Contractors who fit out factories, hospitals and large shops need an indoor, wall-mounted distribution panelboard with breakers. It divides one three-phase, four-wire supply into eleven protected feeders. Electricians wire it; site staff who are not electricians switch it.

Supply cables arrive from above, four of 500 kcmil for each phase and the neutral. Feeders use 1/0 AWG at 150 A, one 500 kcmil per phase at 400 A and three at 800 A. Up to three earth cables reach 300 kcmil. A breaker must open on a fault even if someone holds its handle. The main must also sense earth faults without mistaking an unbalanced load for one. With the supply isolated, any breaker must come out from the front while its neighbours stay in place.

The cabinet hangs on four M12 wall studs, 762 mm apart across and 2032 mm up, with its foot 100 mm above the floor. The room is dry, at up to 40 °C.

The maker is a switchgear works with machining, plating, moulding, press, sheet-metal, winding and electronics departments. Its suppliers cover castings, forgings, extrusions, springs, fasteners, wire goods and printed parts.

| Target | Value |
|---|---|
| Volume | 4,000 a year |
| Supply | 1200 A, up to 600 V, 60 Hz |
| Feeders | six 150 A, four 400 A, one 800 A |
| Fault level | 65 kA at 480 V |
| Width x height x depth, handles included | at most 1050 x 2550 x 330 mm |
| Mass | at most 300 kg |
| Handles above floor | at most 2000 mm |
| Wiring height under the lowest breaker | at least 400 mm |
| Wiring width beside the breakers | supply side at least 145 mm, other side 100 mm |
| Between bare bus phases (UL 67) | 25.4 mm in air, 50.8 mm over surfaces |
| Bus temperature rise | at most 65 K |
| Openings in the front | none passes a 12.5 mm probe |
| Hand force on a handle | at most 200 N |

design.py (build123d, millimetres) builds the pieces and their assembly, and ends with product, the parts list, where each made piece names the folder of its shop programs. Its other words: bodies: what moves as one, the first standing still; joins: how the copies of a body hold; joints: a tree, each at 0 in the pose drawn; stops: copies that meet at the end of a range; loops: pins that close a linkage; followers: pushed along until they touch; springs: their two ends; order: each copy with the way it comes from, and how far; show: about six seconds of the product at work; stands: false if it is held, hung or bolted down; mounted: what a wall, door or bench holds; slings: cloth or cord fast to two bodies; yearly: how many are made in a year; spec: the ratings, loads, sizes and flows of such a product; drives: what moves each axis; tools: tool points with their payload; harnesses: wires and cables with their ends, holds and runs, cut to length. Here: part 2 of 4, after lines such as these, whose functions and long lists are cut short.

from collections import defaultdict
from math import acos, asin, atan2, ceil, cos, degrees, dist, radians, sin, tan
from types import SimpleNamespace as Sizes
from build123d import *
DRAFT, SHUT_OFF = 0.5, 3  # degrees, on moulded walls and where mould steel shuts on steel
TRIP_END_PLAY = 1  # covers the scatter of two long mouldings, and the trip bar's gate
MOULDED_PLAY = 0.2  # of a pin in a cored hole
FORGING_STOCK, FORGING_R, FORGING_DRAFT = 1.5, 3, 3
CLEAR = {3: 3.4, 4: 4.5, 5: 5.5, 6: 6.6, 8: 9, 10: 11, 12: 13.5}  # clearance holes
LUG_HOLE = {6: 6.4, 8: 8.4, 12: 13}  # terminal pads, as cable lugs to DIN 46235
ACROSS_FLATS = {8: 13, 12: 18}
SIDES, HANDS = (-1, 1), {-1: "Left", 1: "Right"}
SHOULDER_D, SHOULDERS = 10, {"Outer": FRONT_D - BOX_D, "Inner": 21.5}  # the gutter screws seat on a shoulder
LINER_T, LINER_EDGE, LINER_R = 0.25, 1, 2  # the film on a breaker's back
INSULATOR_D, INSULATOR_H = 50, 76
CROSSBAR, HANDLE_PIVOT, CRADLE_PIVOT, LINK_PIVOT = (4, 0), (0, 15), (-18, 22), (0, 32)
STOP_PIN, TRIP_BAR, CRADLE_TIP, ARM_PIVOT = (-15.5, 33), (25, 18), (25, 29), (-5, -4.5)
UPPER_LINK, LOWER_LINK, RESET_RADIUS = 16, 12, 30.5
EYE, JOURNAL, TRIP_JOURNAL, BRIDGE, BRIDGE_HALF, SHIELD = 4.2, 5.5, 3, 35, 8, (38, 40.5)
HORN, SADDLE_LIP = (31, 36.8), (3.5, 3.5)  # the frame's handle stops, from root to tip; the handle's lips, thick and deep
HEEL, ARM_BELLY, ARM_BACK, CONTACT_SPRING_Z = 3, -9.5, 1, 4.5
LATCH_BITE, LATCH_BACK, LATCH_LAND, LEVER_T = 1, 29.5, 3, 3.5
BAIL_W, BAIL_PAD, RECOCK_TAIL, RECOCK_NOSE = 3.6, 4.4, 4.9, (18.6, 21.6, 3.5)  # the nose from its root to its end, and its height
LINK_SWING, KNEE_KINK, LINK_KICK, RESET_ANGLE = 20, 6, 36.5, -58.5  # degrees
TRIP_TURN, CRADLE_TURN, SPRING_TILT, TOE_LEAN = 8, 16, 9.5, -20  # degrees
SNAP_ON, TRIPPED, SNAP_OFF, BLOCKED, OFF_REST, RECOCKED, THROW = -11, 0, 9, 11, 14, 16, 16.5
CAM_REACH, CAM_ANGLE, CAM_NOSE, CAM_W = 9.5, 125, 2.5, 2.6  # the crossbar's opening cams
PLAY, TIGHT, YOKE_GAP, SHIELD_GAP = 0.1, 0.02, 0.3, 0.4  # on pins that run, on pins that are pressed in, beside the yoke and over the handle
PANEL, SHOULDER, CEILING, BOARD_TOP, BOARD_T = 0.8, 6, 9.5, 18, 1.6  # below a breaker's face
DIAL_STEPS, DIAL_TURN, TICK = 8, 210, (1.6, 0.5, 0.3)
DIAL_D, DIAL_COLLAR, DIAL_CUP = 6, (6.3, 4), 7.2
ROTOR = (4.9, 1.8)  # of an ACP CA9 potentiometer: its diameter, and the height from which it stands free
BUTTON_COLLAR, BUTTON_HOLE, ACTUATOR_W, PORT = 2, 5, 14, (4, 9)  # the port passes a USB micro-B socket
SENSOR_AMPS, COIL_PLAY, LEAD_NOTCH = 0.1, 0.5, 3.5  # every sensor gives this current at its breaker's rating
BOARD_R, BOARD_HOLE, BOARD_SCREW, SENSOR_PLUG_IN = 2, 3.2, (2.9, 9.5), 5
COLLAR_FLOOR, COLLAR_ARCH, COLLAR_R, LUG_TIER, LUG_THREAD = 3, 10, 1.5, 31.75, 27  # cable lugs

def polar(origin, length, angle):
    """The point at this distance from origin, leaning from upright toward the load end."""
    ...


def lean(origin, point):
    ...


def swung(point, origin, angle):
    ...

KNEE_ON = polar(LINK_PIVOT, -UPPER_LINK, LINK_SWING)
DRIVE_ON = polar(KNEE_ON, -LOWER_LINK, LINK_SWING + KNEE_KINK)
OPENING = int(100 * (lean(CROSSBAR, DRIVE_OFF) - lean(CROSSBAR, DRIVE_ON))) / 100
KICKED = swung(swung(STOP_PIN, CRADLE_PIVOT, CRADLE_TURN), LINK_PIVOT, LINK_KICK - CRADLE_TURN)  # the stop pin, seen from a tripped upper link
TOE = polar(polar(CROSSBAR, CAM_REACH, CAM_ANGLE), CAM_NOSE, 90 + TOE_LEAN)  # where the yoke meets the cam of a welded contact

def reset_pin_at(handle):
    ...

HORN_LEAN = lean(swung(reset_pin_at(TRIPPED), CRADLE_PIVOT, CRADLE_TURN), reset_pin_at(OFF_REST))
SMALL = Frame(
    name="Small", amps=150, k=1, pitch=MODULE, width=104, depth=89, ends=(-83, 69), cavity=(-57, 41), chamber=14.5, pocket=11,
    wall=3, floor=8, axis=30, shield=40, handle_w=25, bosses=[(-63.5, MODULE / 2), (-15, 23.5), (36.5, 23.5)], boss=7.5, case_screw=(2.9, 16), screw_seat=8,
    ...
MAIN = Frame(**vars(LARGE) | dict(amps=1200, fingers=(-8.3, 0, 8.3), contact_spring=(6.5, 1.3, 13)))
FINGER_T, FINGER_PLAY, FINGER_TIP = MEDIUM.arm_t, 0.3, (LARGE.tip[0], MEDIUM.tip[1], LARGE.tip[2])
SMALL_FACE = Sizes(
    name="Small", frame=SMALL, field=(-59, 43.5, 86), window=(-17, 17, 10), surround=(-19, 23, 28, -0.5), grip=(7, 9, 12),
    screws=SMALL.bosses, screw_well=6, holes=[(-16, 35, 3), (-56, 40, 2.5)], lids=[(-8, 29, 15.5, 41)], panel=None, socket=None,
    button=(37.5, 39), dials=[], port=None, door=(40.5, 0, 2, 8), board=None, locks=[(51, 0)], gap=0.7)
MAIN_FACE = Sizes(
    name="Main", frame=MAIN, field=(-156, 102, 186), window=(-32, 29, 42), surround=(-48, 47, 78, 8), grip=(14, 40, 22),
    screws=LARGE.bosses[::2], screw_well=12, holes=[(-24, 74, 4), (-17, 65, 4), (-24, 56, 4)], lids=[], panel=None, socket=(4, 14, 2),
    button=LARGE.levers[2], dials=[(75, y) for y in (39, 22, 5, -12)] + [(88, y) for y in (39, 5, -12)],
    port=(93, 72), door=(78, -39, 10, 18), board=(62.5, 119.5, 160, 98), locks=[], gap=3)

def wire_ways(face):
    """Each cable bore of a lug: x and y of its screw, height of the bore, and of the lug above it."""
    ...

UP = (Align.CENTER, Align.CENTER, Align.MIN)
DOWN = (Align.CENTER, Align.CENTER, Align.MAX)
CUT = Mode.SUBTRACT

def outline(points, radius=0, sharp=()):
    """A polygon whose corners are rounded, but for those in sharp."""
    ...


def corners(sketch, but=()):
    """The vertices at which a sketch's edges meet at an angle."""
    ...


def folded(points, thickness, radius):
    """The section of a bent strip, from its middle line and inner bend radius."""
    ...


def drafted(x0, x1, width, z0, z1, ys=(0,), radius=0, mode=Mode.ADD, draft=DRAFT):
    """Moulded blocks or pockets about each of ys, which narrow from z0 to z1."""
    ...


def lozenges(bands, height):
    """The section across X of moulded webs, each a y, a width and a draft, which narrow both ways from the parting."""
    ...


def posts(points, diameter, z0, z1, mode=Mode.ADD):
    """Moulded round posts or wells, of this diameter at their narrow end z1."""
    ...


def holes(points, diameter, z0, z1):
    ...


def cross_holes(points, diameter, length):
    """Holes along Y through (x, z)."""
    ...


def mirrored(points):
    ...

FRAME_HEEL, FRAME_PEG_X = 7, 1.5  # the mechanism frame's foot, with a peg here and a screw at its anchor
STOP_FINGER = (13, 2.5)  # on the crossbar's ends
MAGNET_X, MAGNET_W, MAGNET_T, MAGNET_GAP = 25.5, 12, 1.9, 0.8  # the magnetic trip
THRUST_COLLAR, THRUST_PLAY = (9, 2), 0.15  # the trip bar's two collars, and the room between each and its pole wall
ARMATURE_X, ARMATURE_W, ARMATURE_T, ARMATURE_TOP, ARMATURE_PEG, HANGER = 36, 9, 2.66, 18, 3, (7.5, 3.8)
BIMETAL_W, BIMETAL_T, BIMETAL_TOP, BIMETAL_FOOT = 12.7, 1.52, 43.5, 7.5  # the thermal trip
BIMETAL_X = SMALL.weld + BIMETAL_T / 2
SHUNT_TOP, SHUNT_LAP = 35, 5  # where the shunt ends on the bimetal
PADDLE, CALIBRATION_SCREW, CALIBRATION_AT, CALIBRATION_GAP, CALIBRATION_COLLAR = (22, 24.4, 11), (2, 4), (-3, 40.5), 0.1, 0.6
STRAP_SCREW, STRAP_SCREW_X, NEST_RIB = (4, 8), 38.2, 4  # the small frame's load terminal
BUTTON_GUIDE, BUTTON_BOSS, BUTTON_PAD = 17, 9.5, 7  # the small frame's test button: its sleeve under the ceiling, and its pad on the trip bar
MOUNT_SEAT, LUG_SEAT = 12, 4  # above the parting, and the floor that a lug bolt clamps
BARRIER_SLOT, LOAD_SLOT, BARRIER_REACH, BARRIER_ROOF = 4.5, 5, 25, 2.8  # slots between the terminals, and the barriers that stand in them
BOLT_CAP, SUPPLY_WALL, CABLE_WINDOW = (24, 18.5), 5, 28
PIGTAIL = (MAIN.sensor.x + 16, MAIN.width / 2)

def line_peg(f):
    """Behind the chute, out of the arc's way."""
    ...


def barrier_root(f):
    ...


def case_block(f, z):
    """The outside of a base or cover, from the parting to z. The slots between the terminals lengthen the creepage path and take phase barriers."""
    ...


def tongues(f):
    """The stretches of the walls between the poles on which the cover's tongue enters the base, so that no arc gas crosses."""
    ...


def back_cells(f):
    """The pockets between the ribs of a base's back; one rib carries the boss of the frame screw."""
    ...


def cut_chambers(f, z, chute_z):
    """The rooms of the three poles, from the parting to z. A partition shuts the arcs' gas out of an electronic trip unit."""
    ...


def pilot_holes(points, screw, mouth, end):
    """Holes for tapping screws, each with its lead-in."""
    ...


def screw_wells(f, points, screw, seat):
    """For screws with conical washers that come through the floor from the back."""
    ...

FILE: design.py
def strap_walls(f):
    """The walls that a load strap passes in a slot, which a blade of the cover shuts."""
    return [wall for wall in (f.partition, (f.cavity[1], f.cavity[1] + f.wall)) if wall]


def bail_pads(f):
    """The cross arms of a trip bar's bail, under the plunger and the test buttons: the x of each, its length and its middle."""
    edge = f.bail + BAIL_W * f.k / 2
    spans = [(x, min(y - 3, -edge), max(y + 3, -f.bail) if y else edge) for x, y in f.levers]
    return [(x, y1 - y0, (y0 + y1) / 2) for x, y0, y1 in spans]


def bail_travel(f, x):
    return (x - TRIP_BAR[0] * f.k) * tan(radians(TRIP_TURN))


def bail_notches(f, z):
    drafted(f.partition[0] - 1, f.partition[1] + 1, BAIL_W * f.k + 1, f.parting, z, [s * f.bail for s in SIDES], mode=CUT)


def lead_notch(f, mode=CUT):
    """Lets in the neutral sensor's lead."""
    drafted(PIGTAIL[0] - LEAD_NOTCH / 2, PIGTAIL[0] + LEAD_NOTCH / 2, 4 * f.wall, f.parting, f.parting + LEAD_NOTCH, [f.width / 2], mode=mode, draft=SHUT_OFF)


def screw_bosses(f, points, z):
    """Bosses in the chambers from z to the parting, each tied to the walls beside it."""
    radius = f.boss / 2
    for x, y in points:
        if f.cavity[0] < x < f.cavity[1]:
            posts(mirrored([(x, y)]), 2 * radius, z, f.parting)
            if y > f.pitch / 2 + 1:
                drafted(x - radius + 0.1, x + radius - 0.1, y - f.pitch / 2, z, f.parting, [s * (y + f.pitch / 2) / 2 for s in SIDES])
            if x + f.boss > f.cavity[1]:
                edge = y + radius - 0.5
                drafted(x, f.cavity[1] + 1, edge - f.pitch / 2, z, f.parting, [s * (edge + f.pitch / 2) / 2 for s in SIDES])


def make_base(f):
    p, k = f.parting, f.k
    bar_x, trip_x, journal = CROSSBAR[0] * k, TRIP_BAR[0] * k, JOURNAL * k + 0.15
    finger = f.point(swung((CROSSBAR[0] + STOP_FINGER[0], -STOP_FINGER[1]), CROSSBAR, OPENING))
    lever = f.point(swung((TRIP_BAR[0] + f.trip_arm + 3, TRIP_BAR[1] - LEVER_T), TRIP_BAR, TRIP_TURN))
    block, well = case_block(f, 0), 2 * f.frame_screw[0] + 1.6
    with BuildPart() as base:
        add(block)
        for cell in back_cells(f):
            drafted(*cell, 2 * f.chamber - 2, 0, f.floor - f.wall - 1, f.poles, mode=CUT)
        posts([(f.anchor, 0)], well + 2 * f.wall, f.floor - 1, 0)
        cut_chambers(f, f.floor, f.floor)
        for x0, x1 in strap_walls(f):
            drafted(x0 - 2, x1 + 2, f.load_w + 1.5, p, f.floor, f.poles, mode=CUT)
        drafted(f.ends[0] - 2, f.terminal + f.block[0] / 2 + 1, f.block[1] + 2, f.floor + 1, -1, f.poles, mode=CUT)
        screw_bosses(f, f.bosses, f.floor - 1)
        for x0, x1 in tongues(f):
            drafted(x0 - 0.15, x1 + 0.15, 0.7 * f.wall + 0.3, p, p - f.wall - 0.3, f.walls, mode=CUT)
        # Ledges that stop the crossbar and the trip bar
        drafted(finger[0] - 3 * k, finger[0] + 3 * k, 5 * k, f.floor - 1, finger[2], [s * (f.inside - 1.5 * k) for s in SIDES])
        drafted(f.trip_seat[0] - 4 * k, f.trip_seat[0] + (5 if f.sensor else 6.5) * k, 5.4 * k, f.floor - 1, lever[2], [f.trip_seat[1]])
        posts([f.trip_seat], f.trip_spring[0] + 0.4, p, p - LEVER_T * k - f.trip_spring[2], CUT)
        # Bearings
        drafted(bar_x - journal - 0.3, bar_x + journal + 0.3, 2 * f.pitch, p, f.axis, mode=CUT)
        cross_holes([(bar_x, f.axis)], 2 * journal, 2 * f.pitch)
        cross_holes([(trip_x, p)], 2 * TRIP_JOURNAL * k + 0.3, 2 * f.pitch)
        # Seats of the mechanism, straps, sensors and lugs
        posts([(line_peg(f), y) for y in f.poles], f.peg - 0.4, f.floor, f.strap_top - 0.5)
        posts([(FRAME_PEG_X * k, 0)], 4 * k - 0.3, f.floor, f.floor + f.sheet)
        screw_wells(f, [(f.anchor, 0)], f.frame_screw[0], screw_seat(f.frame_screw, f.floor + f.sheet))
        if s := f.sensor:
            bottom = f.floor - 1 - s.limb
            room = 0.3 + (p - bottom) * tan(radians(DRAFT))
            drafted(s.x - s.stack / 2 - room, s.x + s.stack / 2 + room, s.bar + 2 * (1 + s.limb + room), p, bottom, f.poles, mode=CUT)
            bail_notches(f, p - bail_travel(f, f.partition[1]) - 0.4)
            for x, length, y in bail_pads(f):
                drafted(x - BAIL_PAD * k / 2 - 1, x + BAIL_PAD * k / 2 + 1, length + 2, p, p - bail_travel(f, x) - 1, [y], mode=CUT)
            screw_wells(f, [(f.lug_x, y) for y in f.poles], f.lug_bolt[0], f.floor - LUG_SEAT)
        else:
            drafted(MAGNET_X - MAGNET_W / 2 - 0.2, MAGNET_X + MAGNET_W / 2 + 0.2, f.load_w + 2 * MAGNET_T + 0.55, f.floor, f.floor - 2 * MAGNET_T, f.poles, mode=CUT)
            screw_wells(f, [(STRAP_SCREW_X, y) for y in f.poles], STRAP_SCREW[0], screw_seat(STRAP_SCREW, f.load_top))
        pilot_holes(mirrored(f.bosses), f.case_screw[0], p, p + f.screw_seat - f.case_screw[1] - 2)
        posts(mirrored([(f.mount, f.pitch / 2)]), CLEAR[f.mount_screw[0]], p, p / 2, CUT)
        posts(mirrored([(f.mount, f.pitch / 2)]), CLEAR[f.mount_screw[0]] + 1.5, 0, p / 2, CUT)
    return base.part


def screw_seat(screw, top):
    """Where a screw from the back bears, if it is to end just past this height."""
    thread, length = screw
    return top + 0.5 + WASHER_T[thread] - length


def liner_outline(f):
    """Its middle, length and width."""
    start, end = barrier_root(f) + 2 * LINER_EDGE, f.ends[1] - LOAD_SLOT * f.k - LINER_EDGE
    return (start + end) / 2, end - start, f.width - 4 * LINER_EDGE


def make_back_liner(f):
    """Adhesive insulating film, which seals the wells of the live screws in a base's back."""
    middle, length, width = liner_outline(f)
    with BuildPart() as liner:
        with BuildSketch():
            RectangleRounded(length, width, LINER_R)
        extrude(amount=LINER_T)
        holes(mirrored([(f.mount - middle, f.pitch / 2)]), CLEAR[f.mount_screw[0]] + 1, 0, LINER_T)
    return liner.part


def make_case_cover(face):
    f = face.frame
    p, k, (line, load), top = f.parting, f.k, f.cavity, f.depth
    shoulder, pivot_z, (w0, w1, window_w), step = top - SHOULDER, f.point(HANDLE_PIVOT)[2], face.window, face.surround[3]
    ceiling, bar_x, journal, block = top - CEILING, CROSSBAR[0] * k, JOURNAL * k, case_block(f, shoulder)
    sill = pivot_z + 28 * k
    flare = (top + step - sill) * tan(radians(THROW))
    face_screws = [b for b in face.screws if line < b[0] < load]
    with BuildPart() as cover:
        add(block)
        drafted(*face.field, shoulder, top, radius=2)
        drafted(*face.surround[:3], top, top + step, radius=2, mode=Mode.ADD if step > 0 else CUT)
        # Inside
        cut_chambers(f, ceiling, f.chute_top + 0.2)
        for rib in ((line - 2, line + 3 * k), (f.chute_end - 3 * k, f.chute_end + 1.5)):  # they hold the chutes down and turn the gas into them
            drafted(*rib, 2 * f.chute + 2, ceiling + 1, f.chute_top + 0.1, f.poles)
        drafted(w0 - 3, w1 + 3, 2 * f.chamber + 1, ceiling + 1, pivot_z + 29 * k)
        with BuildPart(mode=CUT):  # the vault over the handle's shield
            drafted(f.chute_end + 0.1, min((*f.partition, load)), 2 * f.chamber, p, top)
            with Locations((0, 0, pivot_z)):
                Cylinder(SHIELD[1] * k + SHIELD_GAP, f.width, rotation=(90, 0, 0), mode=Mode.INTERSECT)
        if face.board:
            drafted(f.partition[1], load, 2 * f.inside - 2, p, ceiling, mode=CUT)
            bail_notches(f, f.lever_top + 0.4)
            posts(board_screws(face), 7, ceiling + 1, top - BOARD_TOP)
            posts(f.board_rests, 4, ceiling + 1, top - BOARD_TOP)  # they take the solenoid's kick and the push on the sensors' plug
            pilot_holes(board_screws(face), BOARD_SCREW[0], top - BOARD_TOP, ceiling + 1)
        drafted(bar_x - journal, bar_x + journal, f.pitch - 2 * f.chamber - 0.4, p, f.axis + journal + 0.2, f.walls)
        for tongue in tongues(f):
            drafted(*tongue, 0.7 * f.wall, p, p - f.wall, f.walls)
        for x0, x1 in strap_walls(f):
            drafted(x0 + 0.1, x1 - 0.1, f.load_w + 1, p, f.load_top + 0.6, f.poles)
        if f is MAIN:
            lead_notch(f)
        posts(mirrored(face_screws), face.screw_well + 5, ceiling + 1, p + f.screw_seat - 3)
        screw_bosses(f, face.screws, ceiling + 1)
        cross_holes([(TRIP_BAR[0] * k, p)], 2 * TRIP_JOURNAL * k + 0.3, 2 * f.pitch)
        # Screws and terminals
        for points, screw, well, seat in ((face_screws, f.case_screw[0] + 0.4, face.screw_well, f.screw_seat),
                                          ([b for b in face.screws if b not in face_screws], f.case_screw[0] + 0.4, 2 * f.case_screw[0] + 0.2, f.screw_seat),
                                          ([(f.mount, f.pitch / 2)], CLEAR[f.mount_screw[0]], CAP_HEAD[f.mount_screw[0]] + 0.4, MOUNT_SEAT)):
            if points:
                posts(mirrored(points), screw, p, p + seat, CUT)
                posts(mirrored(points), well, top, p + seat, CUT)
        posts([(f.terminal, y) for y in f.poles], 2 * f.bolt + 3, shoulder, ceiling - 1, CUT)
        posts([(f.lug_x + x, pole + y) for pole in f.poles for x, y, _, _ in wire_ways(face)], 0.75 * f.wire_screw, shoulder, ceiling - 1, CUT)
        # Face
        with BuildPart(mode=CUT):  # the window's ends lean as the handle does
            drafted(w0 - 1, w1 + 1, window_w + 0.4, top + step, sill)
            extrude(Plane.XZ * outline([(w0, top + step), (w1, top + step), (w1 - flare, sill), (w0 + flare, sill)]), window_w, both=True, mode=Mode.INTERSECT)
        for x, y, diameter in face.holes:
            posts(mirrored([(x, y)]), diameter, top, top - 5, CUT)
        if not f.sensor:  # a sleeve guides the test button
            posts([face.button], BUTTON_BOSS, ceiling + 1, button_stop(f))
            posts([face.button], f.button_d + 0.3, button_stop(f), ceiling, CUT)
        posts([face.button], f.button_d + (0.4 if f.sensor else 0.3), top, ceiling, CUT)
        for x0, x1, y0, y1 in face.lids:  # the accessory lids are moulded shut
            with BuildSketch(Plane.XY.offset(top)):
                with Locations(*mirrored([((x0 + x1) / 2, (y0 + y1) / 2)])):
                    Rectangle(x1 - x0, y1 - y0)
                    Rectangle(x1 - x0 - 2, y1 - y0 - 2, mode=CUT)
            extrude(amount=-0.6, mode=CUT)
        if face.panel:
            drafted(*face.panel, top, top - PANEL, radius=1, mode=CUT)
        if face.board:
            posts(face.dials, DIAL_D + 0.3, top, ceiling - 1, CUT)
            with BuildSketch(Plane.XY.offset(top - PANEL if face.panel else top)), Locations(*face.dials):
                with PolarLocations(DIAL_D / 2 + TICK[0], DIAL_STEPS, 90 - DIAL_TURN / 2, DIAL_TURN, endpoint=True):
                    Rectangle(*TICK[:2])
            extrude(amount=-TICK[2], mode=CUT)
            drafted(face.port[0] - PORT[0] / 2, face.port[0] + PORT[0] / 2, PORT[1], top, ceiling - 1, [face.port[1]], 1, CUT)
        if face.door:
            with BuildSketch(Plane.XY.offset(top)), Locations(face.door[:2]):
                SlotOverall(face.door[3], face.door[2], rotation=90)
            extrude(amount=-3, mode=CUT)
    return cover.part


def make_handle(face):
    """About its pivot, upright. Its lips straddle the yoke's bridge, and the shield shuts the window in every position."""
    f, (thick, wide, proud) = face.frame, face.grip
    k, seat, tip = f.k, BRIDGE * f.k + f.yoke_t, f.depth - f.point(HANDLE_PIVOT)[2] + proud
    edge, (lip, deep), (coil, wire) = BRIDGE_HALF * k + PLAY / 2, (v * k for v in SADDLE_LIP), f.main_spring
    with BuildPart() as handle:
        with BuildSketch(Plane.XZ):
            Circle(SHIELD[1] * k)
            Circle(SHIELD[0] * k, mode=CUT)
            add(outline([(0, 0), polar((0, 0), 80 * k, f.shield), polar((0, 0), 80 * k, -f.shield)]), mode=Mode.INTERSECT)
        extrude(amount=f.handle_w / 2, both=True)
        drafted(-40 * k, 40 * k, f.handle_w, 25 * k, 45 * k, mode=Mode.INTERSECT)
        drafted(-edge - lip, edge + lip, 2 * f.cheek - 1, SHIELD[0] * k + 0.5, seat - deep)
        with BuildSketch(Plane.XY.offset(SHIELD[0] * k + 0.5)):
            RectangleRounded(thick, wide, 2.5 * k)
        extrude(amount=tip - SHIELD[0] * k - 0.5, taper=2)
        fillet(handle.edges().group_by(Axis.Z)[-1], k)
        saddle = [(edge, seat), polar((edge, seat), -2 * deep, -THROW - 1)]
        extrude(Plane.XZ * outline(saddle + [(-x, z) for x, z in saddle[::-1]]), f.cheek, both=True, mode=CUT)
        drafted((wire - coil) / 2, (coil - wire) / 2, 1.5 * wire, seat, seat + 1.1 * wire, [s * f.spring_y for s in SIDES], mode=CUT)  # clears the springs' hooks
        if thick > 10:
            drafted(4.5 - thick / 2, thick / 2 - 4.5, 2 * (f.spring_y - 2 * wire), seat, tip - 4.5, radius=1, mode=CUT)
        if face.socket:  # locates an extension handle
            across, along, sunk = face.socket
            drafted(-across / 2, across / 2, along, tip, tip - sunk, radius=1, mode=CUT)
    return handle.part


def make_terminal_shield(f, mirror_x=None):
    """Plugs the holes over the line terminals and parts the poles' arc gas; the row cover keeps it in.
    A twin row's is mirrored to serve both breakers, and leaves a chimney between them, in which a tube caps the riser's bolt."""
    shoulder, tip, edge = f.depth - SHOULDER, f.ends[0] - BARRIER_REACH, f.terminal + f.bolt + 4
    fin = BARRIER_SLOT - 0.6 + 2 * (shoulder - f.parting) * tan(radians(DRAFT))
    with BuildPart() as shield:
        drafted(tip - 1 if mirror_x is None else 2 * mirror_x - edge, edge, f.width - 1, shoulder, shoulder + BARRIER_ROOF, radius=1)
        drafted(tip, barrier_root(f) - f.block[0] / 2, fin, shoulder, 1, f.walls)
        drafted(tip, f.ends[0] - 0.5, fin, shoulder, 1, [s * ((f.width - fin) / 2 - 1.5) for s in SIDES])
        posts([(f.terminal, y) for y in f.poles], 2 * f.bolt + 2.5, shoulder, shoulder - 3)
        if mirror_x is not None:
            mirror(about=Plane.YZ.offset(mirror_x))
            posts([(mirror_x, 0)], BOLT_CAP[0], shoulder, 1)
            posts([(mirror_x, 0)], BOLT_CAP[1], 1, shoulder, CUT)
    return shield.part


def cable_windows(x0, x1, mode=Mode.ADD):
    """Each passes a pair of supply cables to the main's lugs, and narrows toward them."""
    f, ways = MAIN, wire_ways(MAIN_FACE)
    high = CABLE_WINDOW + 2 * (x1 - f.ends[1]) * tan(radians(SHUT_OFF))
    with BuildSketch() as windows, Locations(*((pole, f.strap_top + z) for pole in f.poles for _, y, z, _ in ways if y > 0)):
        SlotCenterToCenter(2 * ways[-1][1], high)
    extrude(Plane.YZ.offset(x1) * windows.sketch, x0 - x1, taper=SHUT_OFF, mode=mode)


def make_supply_shield():
    """Covers the main's lugs and their screws, which stay live with the main off. It is threaded on the cables,
    slid home once they are clamped, and kept in by the row cover."""
    f = MAIN
    shoulder, end = f.depth - SHOULDER, f.ends[1] + SUPPLY_WALL
    fin = BARRIER_SLOT - 0.6 + 2 * (shoulder - f.parting) * tan(radians(DRAFT))
    with BuildPart() as shield:
        drafted(f.lug_x - f.wire_screw / 2, end + 1, f.width - 1, shoulder, shoulder + BARRIER_ROOF, radius=1)
        drafted(f.ends[1], end, f.width - 3, shoulder, 1)
        drafted(f.ends[1] - LOAD_SLOT * f.k + 1, end - 2, fin, shoulder, 1, f.walls)
        posts([(f.lug_x + x, pole + y) for pole in f.poles for x, y, _, _ in wire_ways(MAIN_FACE) if x], 0.75 * f.wire_screw - 0.5, shoulder, shoulder - 2)
        cable_windows(f.ends[1], end, CUT)
    return shield.part


# Toggle mechanism. Its pins, trunnions, ramps and latch faces get molybdenum disulphide grease as it is built


def make_mechanism_frame(f):
    """A U on the floor of the middle pole. The handle yoke rocks on its two drawn trunnions, between its horns.
    The mechanism counts as live with the load side of that pole: its foot keeps an open contact's gap from the line strap,
    and the handle, the walls and the back liner insulate it from all else."""
    k, t, floor = f.k, f.sheet, f.floor - f.axis
    side, foot, toe = f.cheek + t / 2, floor / k - 3, (f.anchor - 2 * f.frame_screw[0]) / k
    root, tip = (swung((BRIDGE_HALF, HANDLE_PIVOT[1] + height), HANDLE_PIVOT, THROW) for height in HORN)
    horn, pivot = [(21, 46.2), tip, root], f.scaled((0, 0), HANDLE_PIVOT)
    cheek = [(toe, foot), (FRAME_HEEL, foot), (FRAME_HEEL, -9.5), (11, -9.5), (11, 11), (30, 11), (30, 25),
             *horn, *((-x, z) for x, z in horn[::-1]), (-17.7, 36.5), (-24, 26), (toe, foot + 12)]
    with BuildPart() as frame:
        section = folded([(-side, 50 * k), (-side, floor + t / 2), (side, floor + t / 2), (side, 50 * k)], t, t)
        extrude(Plane.YZ * section, 50 * k, both=True)
        with BuildSketch(Plane.XZ) as profile:
            add(outline(f.scaled((0, 0), *cheek)))
            for (x, z), radius in zip(f.scaled((0, 0), CROSSBAR, TRIP_BAR), (JOURNAL, TRIP_JOURNAL)):
                SlotCenterPoint((x + 5 * k, z), (x, z), 2 * radius * k + 0.2, mode=CUT)
            fillet(corners(profile), t / 2)
        extrude(amount=side + t, both=True, mode=Mode.INTERSECT)
        with BuildSketch(*(Plane.XZ.offset(s * (f.cheek + t + YOKE_GAP / 2)) for s in SIDES)), Locations(*pivot):
            Circle(f.trunnion / 2)
        extrude(amount=t + YOKE_GAP / 2, both=True)
        cross_holes(pivot, f.trunnion - t, 3 * side)
        cross_holes(f.scaled((0, 0), CRADLE_PIVOT, STOP_PIN), f.pin - TIGHT, 3 * side)
        holes([(f.anchor, 0)], f.frame_screw[0], floor, floor + t)
        holes([(FRAME_PEG_X * k, 0)], 4 * k, floor, floor + t)
    return frame.part


def hook_holes(f):
    """Where the main springs' hooks pass through the yoke's bridge, and the size of the holes."""
    coil, wire = f.main_spring
    return mirrored([(s * (coil / 2 - 0.7 * wire), f.spring_y) for s in SIDES]), round(wire + 0.8, 1)


def make_handle_yoke(f):
    """Carries the handle and the pin that resets the cradle. The main springs hook into its bridge and draw its forks onto the trunnions.
    Past the point at which the toggle breaks, its toes meet the crossbar's cams, so that the handle cannot reach off while a contact is welded shut.
    Past off, its noses press on the tails of an electronic breaker's trip bar, whose bail pushes the plunger back onto its magnet;
    half a degree later, when play and the bail's spring are taken up, the frame's horns take the hand's force."""
    k, t, fork = f.k, f.yoke_t, (f.trunnion + PLAY) / 2
    root, tip = (polar(TOE, along, TOE_LEAN) for along in (11, -1.5))
    toe = [swung(p, HANDLE_PIVOT, -BLOCKED) for p in (root, tip, polar(tip, 3.5, 90 + TOE_LEAN), (17, 9))]
    (start, end, high), level = RECOCK_NOSE, TRIP_BAR[1]
    nose = [swung(p, HANDLE_PIVOT, -RECOCKED) for p in ((start, level - LEVER_T), (start, level), (end, level), (end, level + high)) if f.sensor]
    leg = [(BRIDGE_HALF, 30), (BRIDGE_HALF, 55), (-BRIDGE_HALF, 55), (-BRIDGE_HALF, toe[0][1])]
    side, top, reset = f.cheek + f.sheet + YOKE_GAP + t / 2, BRIDGE * k + t / 2, polar((0, 0), RESET_RADIUS * k, RESET_ANGLE)
    jaw = polar((0, 0), fork, 90 - THROW - 1)
    mouth = [jaw, polar(jaw, -10 * k, -THROW - 1)]
    with BuildPart() as yoke:
        section = folded([(-side, -30 * k), (-side, top), (side, top), (side, -30 * k)], t, t)
        extrude(Plane.YZ * section, 32 * k, both=True)
        with BuildSketch(Plane.XZ) as profile:
            SlotCenterPoint((reset[0] / 2, reset[1] / 2), reset, f.pin + 4.4 * k)
            add(outline(f.scaled(HANDLE_PIVOT, *toe, *nose, *leg)))
            Circle(fork, mode=CUT)
            add(outline(mouth + [(-x, z) for x, z in mouth[::-1]]), mode=CUT)
            fillet(corners(profile), k)
        extrude(amount=side + t, both=True, mode=Mode.INTERSECT)
        cross_holes([reset], f.pin - TIGHT, 3 * side)
        holes(*hook_holes(f), top - t, top + t)
    return yoke.part


def make_cradle(f, stock=0):
    """Latched, it holds the upper end of the toggle; let go, it swings up until its back meets the stop pin. The land on its tip is ground.
    The reset pin rides up its slanted horn, which holds a tripped handle midway, and past off presses the tip well under the latch."""
    k, (tip_x, tip_z), slope = f.k, CRADLE_TIP, lean(CRADLE_PIVOT, STOP_PIN) + CRADLE_TURN
    horn, throat = polar(reset_pin_at(OFF_REST), f.pin / 2 / k, HORN_LEAN + 90), STOP_PIN[0] - f.pin / 2 / k - 0.6
    seat = polar(swung(STOP_PIN, CRADLE_PIVOT, CRADLE_TURN), f.pin / 2 / k, slope + 90)
    land = f.scaled(CRADLE_PIVOT, (tip_x + stock / k / 3, tip_z + stock / k), (tip_x - LATCH_LAND, tip_z + stock / k))
    back = [(20, 28), (1.5, 37.2), (-3, 36.5), polar(seat, 2.5, slope), polar(seat, -2, slope)]
    neck = [(throat, 27.5), (throat, 34.4), (-15.3, 36.8), (-15.3, 39), polar(horn, 3.4, HORN_LEAN), polar(horn, -10, HORN_LEAN)]
    belly = [(-22.8, 19.8), (-20, 17.2), (-16, 17.2), (0.5, 27), (22.5, 24.8), (tip_x - 0.7, tip_z - 2)]
    with BuildPart() as cradle:
        extrude(Plane.XZ * outline(land + f.scaled(CRADLE_PIVOT, *back, *neck, *belly), f.link / 2, land), f.link / 2, both=True)
        cross_holes(f.scaled(CRADLE_PIVOT, CRADLE_PIVOT, LINK_PIVOT), f.pin + PLAY, f.link)
    return cradle.part


def make_upper_link(f):
    """Drawn as with the contacts shut. Its tail rests under the stop pin; in a trip its ramp runs up the pin, which kicks the knee out and keeps it out."""
    slope = lean(STOP_PIN, KICKED)
    foot, crest = (polar(polar(pin, beyond, slope), f.pin / 2 / f.k, slope + 90) for pin, beyond in ((STOP_PIN, -2.5), (KICKED, 2)))
    (knee,) = f.scaled(LINK_PIVOT, KNEE_ON)
    with BuildPart() as link:
        with BuildSketch(Plane.XZ) as profile:
            SlotCenterPoint((knee[0] / 2, knee[1] / 2), knee, 2 * EYE * f.k)
            add(outline(f.scaled(LINK_PIVOT, polar(LINK_PIVOT, EYE - 1, 0), crest, foot, polar(foot, 3, slope + 90), (-3, 23.5))))
            fillet(corners(profile), f.k)
        extrude(amount=f.sheet / 2, both=True)
        cross_holes([(0, 0), knee], f.pin - TIGHT, f.sheet)
    return link.part


def make_lower_link(f):
    """It holds the pin that drives the crossbar, and turns on the knee pin."""
    length = LOWER_LINK * f.k
    with BuildPart() as link:
        with BuildSketch(Plane.XZ):
            SlotCenterPoint((0, length / 2), (0, 0), 2 * EYE * f.k)
        extrude(amount=f.link / 2, both=True)
        cross_holes([(0, 0)], f.pin - TIGHT, f.link)
        cross_holes([(0, length)], f.pin + PLAY, f.link)
    return link.part


def make_latch(f, stock=0):
    """Its ground face hooks over the cradle's tip, and its ramp lets the tip back in. The flared foot keys it into the trip bar."""
    (x, z), nose, foot = CRADLE_TIP, CRADLE_TIP[0] - LATCH_BITE, TRIP_BAR[1] - 2
    face = f.scaled(TRIP_BAR, (nose, z - stock / f.k), (x + 0.5, z - stock / f.k))
    shank = [(x + 0.5, foot + 4), (x - 1, foot + 2), (x - 1, foot), (LATCH_BACK + 1, foot), (LATCH_BACK + 1, foot + 2), (LATCH_BACK, foot + 4)]
    with BuildPart() as latch:
        hook = f.scaled(TRIP_BAR, *shank, (LATCH_BACK, z + 4), (x + 1.5, z + 4), (nose, z + 0.8))
        extrude(Plane.XZ * outline(face + hook, f.link / 2, face), f.link / 2, both=True)
    return latch.part


def fork_slot(f):
    """An arm's slot in the crossbar, from below up to the arm's back."""
    return -25 * f.k, (HEEL + 1 - CROSSBAR[0]) * f.k, 1.02 * f.arm_t + 0.4 * f.k, ARM_BELLY * f.k, (ARM_BACK + 0.5) * f.k


def spring_pockets(f, depth, mode=Mode.ADD):
    """The bores of the contact springs in the crossbar, from their seats toward the line end."""
    ((heel, z),), (diameter, _, length) = f.scaled(CROSSBAR, (HEEL, CONTACT_SPRING_Z)), f.contact_spring
    with Locations(*((heel + length, pole + y, z) for pole in f.poles for y in f.fingers)):
        Cone(diameter / 2 + 0.15, diameter / 2 + 0.15 + depth * tan(radians(DRAFT)), depth, rotation=(0, -90, 0), align=UP, mode=mode)


def make_crossbar(f):
    """Drawn shut. Each pole has a fork for its arm and a pocket for its contact spring; the middle one has ears for the lower link.
    The pins turn in cored holes, so the middle one passes freely through an outer fork on its way in."""
    k, (spring_d, _, spring_length), slot = f.k, f.contact_spring, fork_slot(f)
    arm, drive, (heel, spring_z) = f.scaled(CROSSBAR, ARM_PIVOT, DRIVE_ON, (HEEL, CONTACT_SPRING_Z))
    rear, roof, belly = heel + spring_length + 2 * k, spring_z + spring_d / 2 + 1.8 * k, -JOURNAL * k
    (reach, thick), end = (v * k for v in STOP_FINGER), f.inside - 0.6 - 1.5 * k
    housing = [(arm[0] - 4.5 * k, -8.5 * k), (-2 * k, -8.5 * k), (3 * k, belly - 0.5 * k), (rear - 0.1 * k, -2.6 * k), (rear, 0), (rear - 0.3 * k, roof), (heel, roof)]
    fork = housing + [(arm[0] - 2 * k, 5 * k), (arm[0] - 5 * k, 0)]
    ears = housing + [(drive[0] + x * k, drive[1] + z * k) for x, z in ((7, 2.5), (2, 4.5), (-2, 4.5), (-4.5, 2))] + [(drive[0] - 4.8 * k, 0)]
    with BuildPart() as bar:
        for y, side in zip(f.poles, (fork, ears, fork)):
            extrude(Plane.XZ.offset(y) * outline(side, k, [p for p in side if not p[1]]), f.housing + 1, both=True)
        with BuildSketch(*(Plane.XZ.offset(y) for y in f.cams)):
            SlotCenterPoint(polar((0, 0), CAM_REACH * k / 2, CAM_ANGLE), (0, 0), 2 * CAM_NOSE * k)
        extrude(amount=CAM_W * k / 2 + 0.1, both=True)
        with BuildSketch(*(Plane.XZ.offset(s * end) for s in SIDES)):
            Circle((JOURNAL + 0.5) * k)
            add(outline([(0, -thick), (reach - 0.1, -thick), (reach, 0), (reach - 0.1, thick), (0, thick)]))
        extrude(amount=2 * k, both=True)
        webs = [(y, 2 * f.housing, DRAFT) for y in f.poles] + [(y, CAM_W * k, SHUT_OFF) for y in f.cams] + [(s * end, 3 * k, DRAFT) for s in SIDES]
        extrude(lozenges(webs, 15 * k), 25 * k, both=True, mode=Mode.INTERSECT)
        Cylinder(JOURNAL * k, 2 * end, rotation=(90, 0, 0))
        drafted(*slot, f.poles, mode=CUT)
        drafted(slot[0], 8 * k, *slot[2:4], belly + 0.5 * k, f.poles, mode=CUT)
        over, ear_gap = (2 * slot[4] - slot[3], slot[4]), spring_d + 1.8 + 2.06 * f.fingers[-1]
        drafted(*slot[:2], max(slot[2], ear_gap), *over, f.poles[::2], mode=CUT)
        drafted(drive[0] + 4.2 * k, slot[1], max(slot[2], ear_gap), *over, mode=CUT)
        drafted(slot[0], drive[0] + 4.6 * k, ear_gap, *over, mode=CUT)
        spring_pockets(f, 40 * k, CUT)
        cross_holes([arm], f.pin + MOULDED_PLAY, 2 * (f.pitch + f.housing))
        cross_holes([drive], f.pin + MOULDED_PLAY, 2 * f.housing)
    return bar.part


def make_trip_bar(f):
    """Moulded over the latch. Turned by any pole, by the actuator or by the test button, it draws the latch off the cradle.
    In an electronic breaker its bail reaches through the partition to the plunger, and its two tails lie under the yoke's noses."""
    k, axis, length = f.k, TRIP_BAR[0] * f.k, 2 * f.inside - TRIP_END_PLAY
    with BuildPart() as bar:
        Cylinder(TRIP_JOURNAL * k, length + 1, rotation=(90, 0, 0))
        extrude(lozenges([(0, length, DRAFT)], 5 * k), 5 * k, both=True, mode=Mode.INTERSECT)
        for z in (4.5 * k, -LEVER_T * k):
            drafted(-3.8 * k, 6.5 * k, 12 * k, 0, z)
        drafted(0, (f.trip_arm + 3) * k, 4 * k, 0, -LEVER_T * k, [f.trip_seat[1] + 0.6 * k])
        if f.sensor:
            near, far = f.cheek + f.sheet + 0.6, f.chamber - 0.6
            drafted(-RECOCK_TAIL * k, 0, far - near, 0, -LEVER_T * k, [s * (near + far) / 2 for s in SIDES])
            drafted(0, f.levers[0][0] - axis, BAIL_W * k, 0, LEVER_T * k, [s * f.bail for s in SIDES])
            for x, across, y in bail_pads(f):
                drafted(x - axis - BAIL_PAD * k / 2, x - axis + BAIL_PAD * k / 2, across, 0, LEVER_T * k, [y])
        else:  # each pole has a paddle for its bimetal and a hanger for its armature; two collars keep the armatures amid their yokes
            hanger, foot, (collar, thick) = ARMATURE_X - axis, ARMATURE_TOP - f.parting, THRUST_COLLAR
            with BuildPart():
                Cylinder(collar / 2, 2 * f.pitch, rotation=(90, 0, 0))
                extrude(lozenges([(s * (f.pitch - f.chamber + THRUST_PLAY + thick / 2), thick, DRAFT) for s in SIDES], collar), collar, both=True, mode=Mode.INTERSECT)
            drafted(0, hanger + ARMATURE_W / 2 - 0.3, PADDLE[2] - 0.2, 0, -LEVER_T * k, f.poles)
            drafted(0, hanger + ARMATURE_W / 2 - 0.3, BUTTON_PAD, 0, -LEVER_T * k, SMALL_FACE.button[1:])
            drafted(PADDLE[0] - axis - 0.1, PADDLE[1] - axis, PADDLE[2], 0, CALIBRATION_AT[1] - f.parting - 2.5, f.poles)
            drafted(hanger - HANGER[0] / 2, hanger + HANGER[0] / 2, HANGER[1], 0, foot, f.poles)
            with Locations(*((hanger, y, foot) for y in f.poles)):
                Cylinder(ARMATURE_PEG / 2, ARMATURE_T, align=DOWN)
        add(make_latch(f), mode=CUT)
    return bar.part


def main_spring_length(f):
    """Between the knee pin and the yoke's bridge, which both lie inside the hooks."""
    return dist(polar(HANDLE_PIVOT, f.spring_reach, -THROW), KNEE_ON) * f.k - f.pin / 2


def make_spring(outer, wire, length):
    with BuildPart() as spring:
        Cylinder(outer / 2, length, align=UP)
        Hole(outer / 2 - wire)
    return spring.part


# Current path of a pole

TIP_EDGE, ARM_R = 0.2, 1
SHUNT_SEAT, HEEL_R = -4, 0.762
RUNNER_X, RUNNER, RUNNER_H = -49.2, (7.4, 4, 1.5), 1.2  # the small frame's arc runner: its place, its flat top and its height

def make_line_strap(f, embossed=True):
    """The arc's root runs from the tip along the strap, under the plates; in the small frame on an embossed runner."""
    start, end = f.terminal - f.block[0] / 2 - 1, f.contact + f.tip[0] / 2 + 0.5
    with BuildPart() as strap:
        with Locations(((start + end) / 2 - f.terminal, 0)):
            Box(end - start, f.line_w, f.strap_t, align=UP)
        holes([(0, 0)], LUG_HOLE[f.bolt], 0, f.strap_t)
        holes([(line_peg(f) - f.terminal, 0)], f.peg, 0, f.strap_t)
        if f is SMALL and embossed:
            for z, mode in ((f.strap_t, Mode.ADD), (0, CUT)):
                for rise in (0, RUNNER_H):
                    spread = RUNNER_H - rise
                    with BuildSketch(Plane.XY.offset(z + rise)), Locations((RUNNER_X - f.terminal, 0)):
                        RectangleRounded(RUNNER[0] + 2 * spread, RUNNER[1] + 2 * spread, RUNNER[2] + spread)
                loft(ruled=True, mode=mode)
    return strap.part


def make_contact_tip(length, width, thickness):
    with BuildPart() as tip:
        with BuildSketch():
            RectangleRounded(length, width, 1)
        extrude(amount=thickness)
        chamfer(tip.edges().filter_by(Plane.XY), TIP_EDGE)
    return tip.part


def arm_side(f, radius):
    """The corners of an arm, from its nose along the underside, up the heel and along the back.
    The tail ends where its edge, of this radius, is as low open as shut, so that the shunt hardly bends."""
    k, under, r = f.k, (f.strap_top + 2 * f.tip[2] - f.axis) / f.k, radius / f.k
    nose, toe = (f.contact - f.tip[0] / 2 - ARM_R) / k, (f.contact + f.tip[0] / 2 + 2) / k
    near, far = (swung(swung((x - r, ARM_BELLY + r), ARM_PIVOT, -f.wipe), CROSSBAR, OPENING)[1] - r for x in (0, 1))
    tail, crest = (near - ARM_BELLY) / (near - far), CONTACT_SPRING_Z + f.contact_spring[0] / 2 / k
    stop = swung((tail - r, 0.5 - JOURNAL), ARM_PIVOT, f.wipe)[1]
    return f.scaled(ARM_PIVOT, (nose, under), (toe, under), (-16, ARM_BELLY), (tail, ARM_BELLY), (tail, stop), (HEEL, stop),
                    (HEEL, crest), (HEEL - 3, crest), (-5, ARM_BACK), (-18, ARM_BACK), (nose, under + 9))


def make_contact_arm(f, fit=-TIGHT):
    """Drawn pressed on the fixed contact. Open, its tail lies against the crossbar.
    Its pivot pin is pressed in; the main's two side fingers turn on the middle one's pin."""
    with BuildPart() as arm:
        extrude(Plane.XZ * outline(arm_side(f, ARM_R), ARM_R), (FINGER_T if f is MAIN else f.arm_t) / 2, both=True)
        cross_holes([(0, 0)], f.pin + fit, f.arm_t)
    return arm.part


def make_arm_forging(f):
    """With stock under the tip and the shunt, and behind the heel."""
    nose, toe, belly, tail, stop, _, crest, *back = arm_side(f, 0)
    instep = (toe[0] + 1.5 * FORGING_R, toe[1] + 1.2 * FORGING_STOCK)
    under = [(x, z - FORGING_STOCK) for x, z in ((nose[0] - FORGING_STOCK, nose[1]), toe, instep, belly, (tail[0] + 0.4, tail[1]))]
    heel = [(stop[0] + 0.4, stop[1] + FORGING_R), (crest[0] + FORGING_STOCK, stop[1] + 3 * FORGING_R), (crest[0] + FORGING_STOCK, crest[1])]
    with BuildPart() as forging:
        side = outline(under + heel + back[:-1] + [(under[0][0], back[-1][1])], FORGING_R)
        extrude(Plane.XZ * side, f.arm_t / 2, taper=FORGING_DRAFT)
        mirror(about=Plane.XZ)
    return forging.part


def make_forged_arm(f):
    """The 800 A arm, milled for its tip, its shunt and its spring."""
    nose, _, belly, _, _, (heel, stop), *_ = arm_side(f, 0)
    forging, far = make_arm_forging(f), 150
    with BuildPart() as arm:
        add(forging)
        with Locations((-far, 0, nose[1]), (SHUNT_SEAT, 0, belly[1])):
            Box(far, far, far, align=(Align.MIN, Align.CENTER, Align.MAX), mode=CUT)
        extrude(Plane.XZ * outline([(heel, stop), (far, stop), (far, far), (heel, far)], HEEL_R), f.arm_t, both=True, mode=CUT)
        cross_holes([(0, 0)], f.pin - TIGHT, f.arm_t)
    return arm.part


LEAF, LEAF_PITCH, SHUNT_SOLID = 0.7, 1.4, 2.5
SHUNT_PAD, SHUNT_TONGUE = (0.5, 9), 5.5  # its straight under the arm and its narrowed end, in the mechanism's units
SHUNT_SAG = (12.5, 19.5)  # the ends of the small frame's loop


def shunt_line(f, closed):
    """From under the arm through a slack loop to the load strap or the bimetal. The loop pays out as the contacts open."""
    _, thick, radius = f.shunt
    turn, wipe = (0, 0) if closed else (OPENING, -f.wipe)
    start, tail = (f.point(swung(swung((x, ARM_BELLY - thick / 2 / f.k), ARM_PIVOT, wipe), CROSSBAR, turn))[::2] for x in SHUNT_PAD)
    end, loop = f.weld - thick / 2, f.loop[closed]
    if not f.sensor:
        dip = [tail, (SHUNT_SAG[0], loop)] if closed else [(tail[0] + (tail[1] - loop) / tan(radians(turn + wipe)), loop)]
        return [start, *dip, (SHUNT_SAG[1], loop), (end, SHUNT_TOP - SHUNT_LAP), (end, SHUNT_TOP)]
    leg = end - thick - 2 * radius - 0.2
    return [start, *[tail] * (not closed), (leg, tail[1]), (leg, loop), (end, loop), (end, f.floor)]


def make_shunt(f, closed, finger=0):
    """Layers of copper braid, pressed solid at their ends, welded under the arm's tail, and welded on the load strap or brazed on the bimetal.
    Under the arm it is narrowed to the arm's width. The main has three side by side, so that each finger moves by itself."""
    (width, thick, radius), line = f.shunt, shunt_line(f, closed)
    pairs = ceil(thick / LEAF_PITCH / 2)
    with BuildPart() as shunt:
        with BuildSketch(Plane.XZ):
            for outer in (n * (thick - LEAF) / (2 * pairs - 1) for n in range(pairs)):
                for inset, mode in ((outer, Mode.ADD), (outer + LEAF, CUT)):
                    add(folded(line, thick - 2 * inset, radius + inset), mode=mode)
            for a, b in (line[:2], line[:-3:-1]):
                add(folded([a, polar(a, SHUNT_SOLID, lean(a, b))], thick, radius))
        extrude(amount=width / 2, both=True)
        with Locations(*(Pos(line[0][0], s * (f.arm_t + width) / 2, line[0][1]) * Rot(0, lean(*line[:2]), 0) for s in SIDES)):
            Box(2 * thick, width, 2 * SHUNT_TONGUE * f.k, mode=CUT)
        for other in f.fingers:
            if other != finger:
                with Locations((0, finger + (1 if other > finger else -1) * (FINGER_T + width) / 2)):
                    Box(3 * f.weld, width, f.depth, align=UP, mode=CUT)
    return shunt.part


def make_load_strap(f):
    start, end = f.weld, f.ends[1] - 4
    with BuildPart() as strap:
        with Locations(((start + end) / 2 - f.lug_x, 0)):
            Box(end - start, f.load_w, f.load_t, align=UP)
        holes([(0, 0)], CLEAR[f.lug_bolt[0]], 0, f.load_t)
    return strap.part


def make_heater():
    """The small frame's load strap, of resistance alloy: 0.13 milliohm, which keeps the cable from cooling the bimetal.
    A screw clamps it on the base between the lug and the bimetal's foot, so that the cable cannot shift the calibration."""
    f = SMALL
    start, end = BIMETAL_X, f.ends[1] - 4
    with BuildPart() as heater:
        with Locations(((start + end) / 2 - f.lug_x, 0)):
            Box(end - start, f.load_w, f.load_t, align=UP)
        holes([(STRAP_SCREW_X - f.lug_x, 0)], STRAP_SCREW[0], 0, f.load_t)
    return heater.part


def make_collar_lug():
    """Goes round the end of the load strap; the screw presses the cable on the strap."""
    f, (length, width, height) = SMALL, SMALL.lug
    with BuildPart() as lug:
        with BuildSketch(Plane.YZ):
            with Locations((0, height / 2 - COLLAR_FLOOR)):
                RectangleRounded(width, height, COLLAR_R)
            Rectangle(f.bore, COLLAR_ARCH, align=(Align.CENTER, Align.MIN), mode=CUT)
            with Locations((0, COLLAR_ARCH)):
                Circle(f.bore / 2, mode=CUT)
        extrude(amount=length / 2, both=True)
        holes([(0, 0)], f.wire_screw, COLLAR_ARCH, height)
    return lug.part


def make_cable_lug(face):
    """For cables to 500 kcmil: one at 400 A, and in two tiers three at 800 A or four at 1200 A."""
    f = face.frame
    with BuildPart() as lug:
        for x, top in {(x, top) for x, _, _, top in wire_ways(face)}:
            with Locations((x, 0)):
                Box(LUG_TIER, f.lug[1], top, align=UP)
        for x, y, z, top in wire_ways(face):
            with Locations((x, y, z)):
                Cylinder(f.bore / 2, LUG_TIER, rotation=(0, 90, 0), mode=CUT)
            holes([(x, y)], f.wire_screw, z, top)
        holes([(0, 0)], f.lug_bolt[0], 0, LUG_THREAD)
    return lug.part


CHUTE_BACK, ARC_PLATES = 2.5, 8  # all the plates lie between the open tips


def chute_sizes(f):
    """Length of the chute, its wall, and the half width of its plates at their narrow end."""
    return f.chute_end - f.cavity[0], 3.5 * f.k, f.chute - 2 * f.k


def make_arc_chute(f):
    """A holder that wedges its plates in tapered slots, open toward the contacts and vented toward the line end."""
    (length, wall, plate_half), height, back = chute_sizes(f), f.chute_top - f.strap_top, CHUTE_BACK * f.k
    levels = [f.plate_z + f.plate_t / 2 - f.strap_top + n * f.plate_pitch for n in range(ARC_PLATES)]
    with BuildPart() as chute:
        with BuildSketch(Plane.YZ), Locations((0, height / 2)):
            Rectangle(2 * f.chute, height)
        extrude(amount=length, taper=DRAFT)
        flare = 2 * (length - back) * tan(radians(DRAFT))
        for zs, wide, high in (([height / 2], 2 * (f.chute - wall), height + 2), (levels, 2 * (plate_half - 2 * TIGHT), f.plate_t)):
            with BuildSketch(Plane.YZ.offset(length)), Locations(*((0, z) for z in zs)):
                Rectangle(wide + flare, high + flare)
            extrude(amount=back - length, taper=DRAFT, mode=CUT)
        with BuildSketch(Plane.YZ.offset(back)), Locations(*((0, z - f.plate_pitch / 2) for z in levels)):
            Rectangle(f.line_w - 2, f.plate_pitch - f.plate_t - 0.4)
        extrude(amount=-back, taper=3, mode=CUT)
    return chute.part


def make_arc_plate(f):
    """The notch draws the arc off the contacts and into the stack, which splits and cools it."""
    length, _, half = chute_sizes(f)
    start, root, mouth = CHUTE_BACK * f.k, f.notch - f.cavity[0], f.arm_t / 2 + 2 * f.k
    with BuildPart() as plate:
        side = [(start, half), (length, half + (length - start) * tan(radians(DRAFT))), (length, mouth), (root + 1, mouth)]
        extrude(outline(side + [(root - mouth / 2, 0)] + [(x, -y) for x, y in side[::-1]], f.k), f.plate_t)
    return plate.part


# Trip units


def make_bimetal():
    """Copper-cored strip, 0.17 microohm m, 0.16 milliohm. The pole's current runs down it from the shunt to its foot and heats it directly.
    It bends until the screw in its tip has turned the trip bar: at 145 C, which 183 A gives; at 900 A in 1.5 s and at 175 C."""
    (y, z), thread = CALIBRATION_AT, CALIBRATION_SCREW[0]
    with BuildPart() as strip:
        section = folded([(BIMETAL_FOOT, BIMETAL_T / 2), (0, BIMETAL_T / 2), (0, BIMETAL_TOP - SMALL.load_top)], BIMETAL_T, BIMETAL_T)
        extrude(Plane.XZ * section, BIMETAL_W / 2, both=True)
        with Locations(Pos(BIMETAL_T / 2, y, z - SMALL.load_top) * Rot(0, 90, 0)):
            Cylinder((thread + BIMETAL_T) / 2, CALIBRATION_COLLAR, align=UP)
            with Locations((0, 0), (0, -2 * y)):  # the second is the die's pilot hole
                Hole(thread / 2)
    return strip.part


def make_magnet_yoke():
    """A U round the load strap, which draws the armature in between its legs in a short circuit."""
    side, top = (SMALL.load_w + MAGNET_T) / 2 + 0.15, ARMATURE_TOP - SMALL.floor
    with BuildPart() as yoke:
        section = folded([(-side, top), (-side, -1.5 * MAGNET_T), (side, -1.5 * MAGNET_T), (side, top)], MAGNET_T, MAGNET_T)
        extrude(Plane.YZ * section, MAGNET_W / 2, both=True)
    return yoke.part


def make_armature():
    """Bonded over the peg of its hanger, which takes the magnet's pull."""
    with BuildPart() as armature:
        with BuildSketch():
            RectangleRounded(ARMATURE_W, SMALL.load_w + 0.3 - 2 * MAGNET_GAP, ARMATURE_T / 2)
            Circle((ARMATURE_PEG + PLAY) / 2, mode=CUT)
        extrude(amount=ARMATURE_T)
    return armature.part


def make_sensor_core(s):
    """The current transformer's U and I laminations, laced through the finished coil from each side in turn."""
    with BuildPart() as core:
        with BuildSketch(Plane.YZ), Locations((0, s.window / 2)):
            Rectangle(s.bar + 2 + 2 * s.limb, s.window + 2 * s.limb)
            Rectangle(s.bar + 2, s.window, mode=CUT)
        extrude(amount=s.stack / 2, both=True)
    return core.part


def make_sensor_coil(s):
    """Wound on a former and taped, before it meets its core."""
    bore = (s.stack + 2 * COIL_PLAY, s.limb + 2 * COIL_PLAY)
    with BuildPart() as coil:
        with BuildSketch(Plane.XZ):
            RectangleRounded(*(side + 2 * s.coil for side in bore), s.coil + COIL_PLAY)
            RectangleRounded(*bore, COIL_PLAY, mode=CUT)
        extrude(amount=coil_length(s) / 2, both=True)
    return coil.part


def coil_length(s):
    return s.bar - 2


def coil_level(s):
    """From the foot of a core's window to the middle of its coil, which lies on the far limb."""
    return s.window + s.limb / 2 - COIL_PLAY


def board_screws(face):
    x0, x1, _, span = face.board
    return mirrored([((x0 + x1) / 2, span / 2)])


def sensor_plug(face):
    return face.board[1] - SENSOR_PLUG_IN, -face.frame.pitch / 2


def make_trip_board(face):
    (x0, x1, width, _), (x, y) = face.board, face.button
    with BuildPart() as board:
        with BuildSketch():
            with Locations(((x0 + x1) / 2, 0)):
                RectangleRounded(x1 - x0, width, BOARD_R)
            if x - x0 < BUTTON_HOLE:
                SlotCenterPoint((x0, y), (x, y), BUTTON_HOLE, mode=CUT)
        extrude(amount=BOARD_T)
        holes(board_screws(face), BOARD_HOLE, 0, BOARD_T)
        holes([face.button], BUTTON_HOLE, 0, BOARD_T)
    return board.part


def make_dial():
    """Its cup is pressed on the rotor of a detented potentiometer; its collar, under the cover, keeps it there."""
    (collar, radius), top = DIAL_COLLAR, BOARD_TOP - 0.5
    with BuildPart() as dial:
        posts([(0, 0)], DIAL_CUP, collar, ROTOR[1])
        posts([(0, 0)], ROTOR[0] - PLAY, ROTOR[1], collar - 0.5, CUT)
        fillet(dial.edges().group_by(Axis.Z)[-2], 1)
        posts([(0, 0)], 2 * radius, collar, BOARD_TOP - CEILING - 0.2)
        posts([(0, 0)], DIAL_D - PLAY, collar, top)
        fillet([edge for face in dial.faces() if face.center().Z > collar - 0.1 for wire in face.inner_wires() for edge in wire.edges()], 0.35)
        drafted(-0.5, 0.5, DIAL_D - 2, top, collar + 2.5, mode=CUT)
    return dial.part


def button_stop(f):
    """The height at which a test button's collar meets the cover."""
    return f.depth - CEILING - (0 if f.sensor else BUTTON_GUIDE)


def button_collar(f):
    """Height above its foot, and radius, of the underside of a test button's collar."""
    return button_stop(f) - f.lever_top - BUTTON_COLLAR, f.button_d / 2 + 0.8


def make_test_button(f):
    """Stands on the trip bar, whose ledge ends its stroke; its collar keeps it in the cover."""
    length, (collar, radius), stem = f.depth - 0.5 - f.lever_top, button_collar(f), f.button_d / 2
    with BuildPart() as button:
        posts([(0, 0)], stem, collar, 0)
        posts([(0, 0)], 2 * radius, collar, collar + BUTTON_COLLAR)
        posts([(0, 0)], f.button_d - 0.1, collar, length)
        if f.sensor:
            posts([(0, 0)], stem, length, collar + 0.6 * BUTTON_COLLAR, CUT)  # takes the tip of a screwdriver
    return button.part


# Bought parts

PAN_HEAD = {2.9: (5.5, 2.4), 3: (5.6, 2.4), 4: (8, 3.1), 4.8: (9.1, 4), 5: (9.5, 3.7), 6: (12, 4.6)}
CAP_HEAD = {4: 7, 5: 8.5, 6: 10, 8: 13, 10: 16, 12: 18}
WASHER_T = {3: 0.6, 4: 1, 5: 1.2, 6: 1.5, 8: 2, 10: 2.8, 12: 3}
TRIM_HEAD = (15, 4.5)
PLUNGER, PLUNGER_OUT = (4, 20), 4


def actuator_length(f):
    return f.depth - BOARD_TOP - BOARD_T - f.lever_top - PLUNGER_OUT


def make_actuator(f):
    with BuildPart() as case:
        Box(ACTUATOR_W, ACTUATOR_W, actuator_length(f), align=UP)
        holes([(0, 0)], 4.1, 0, 16)
    return case.part


def make_pin(diameter, length):
    with BuildPart() as pin:
        Cylinder(diameter / 2, length, align=UP)
    return pin.part


def make_pan_screw(d, length, head=None, shoulder=0, washer=False):
    """With washer: a conical spring washer is captive under the head."""
    (across, high), rise = head or PAN_HEAD[d], WASHER_T[d] if washer else 0
    with BuildPart() as screw:
        Cylinder(across / 2, rise + high, align=UP)
        fillet(screw.edges().sort_by(Axis.Z)[-1], 0.6 * high)
        Cylinder(d / 2, shoulder + length - rise, align=DOWN)
        if washer:
            Cylinder(d + 0.5, rise, align=UP)
        if shoulder:
            Cylinder(SHOULDER_D / 2, shoulder, align=DOWN)
        with Locations((0, 0, rise + high)):
            for turn in (0, 90):
                Box(across / 2, d / 5, high / 2, rotation=(0, 0, turn), align=DOWN, mode=CUT)
    return screw.part


def make_cap_screw(d, length, washer="conical", low=False):
    """A spring washer is captive under the head, and the origin is under that. A lock washer is no wider than the head; a low head is to DIN 7984."""
    rise, head = WASHER_T[d], d / 2 + 1 if low else d
    with BuildPart() as screw:
        with Locations((0, 0, rise)):
            Cylinder(CAP_HEAD[d] / 2, head, align=UP)
        Cylinder(d + 0.5 if washer == "conical" else CAP_HEAD[d] / 2 - 0.1, rise, align=UP)
        Cylinder(d / 2, length - rise, align=DOWN)
        with BuildSketch(Plane.XY.offset(rise + head)):
            RegularPolygon((d - 1 - (d > 6) - low) / 2, 6, major_radius=False)
        extrude(amount=-0.55 * head, mode=CUT)
    return screw.part


def make_set_screw(d, length=None):
    with BuildPart() as screw:
        Cylinder(d / 2, length or d, align=DOWN)
        with BuildSketch():
            RegularPolygon(d / 4, 6, major_radius=False)
        extrude(amount=-0.39 * d, mode=CUT)
    return screw.part


def make_countersunk_screw(d, length, head):
    with BuildPart() as screw:
        Cylinder(d / 2, length, align=DOWN)
        Cone(d / 2, head / 2, (head - d) / 2, align=DOWN)
        with BuildSketch():
            RegularPolygon(0.3 * d, 6, major_radius=False)
        extrude(amount=-0.36 * d, mode=CUT)
    return screw.part


def make_nut(d, height, flange=None):
    with BuildPart() as nut:
        with BuildSketch():
            RegularPolygon(ACROSS_FLATS[d] / 2, 6, major_radius=False)
        extrude(amount=height)
        if flange:
            Cylinder(flange[0] / 2, flange[1], align=UP)
        Hole(d / 2)
    return nut.part


def make_rivet(d, grip):
    with BuildPart() as rivet:
        with BuildSketch(Plane.XZ):
            with BuildLine():
                RadiusArc((0, 0.6 * d), (0.875 * d, 0), 0.94 * d)
                Polyline((0.875 * d, 0), (d / 2, 0), (d / 2, -grip), (0.875 * d, -grip))
                RadiusArc((0.875 * d, -grip), (0, -grip - 0.6 * d), 0.94 * d)
                Line((0, -grip - 0.6 * d), (0, 0.6 * d))
            make_face()
        revolve(axis=Axis.Z)
    return rivet.part


def make_standoff_insulator():
    with BuildPart() as insulator:
        Cylinder(INSULATOR_D / 2 - 7, INSULATOR_H, align=UP)
        with Locations(*((0, 0, n * INSULATOR_H / 4) for n in (1, 2, 3))):
            Cylinder(INSULATOR_D / 2, 8)
        holes([(0, 0)], 10, 0, 20)
        holes([(0, 0)], 10, INSULATOR_H - 20, INSULATOR_H)
    return insulator.part


# Where each copy stands, what joins it, how it moves and when it goes in

PLACES = defaultdict(list)
BODIES = {"panel": []}
JOINS, JOINTS, LOOPS, STOPS, FOLLOWERS, SPRINGS, SLINGS, DRIVES, HARNESSES = ([] for _ in range(9))
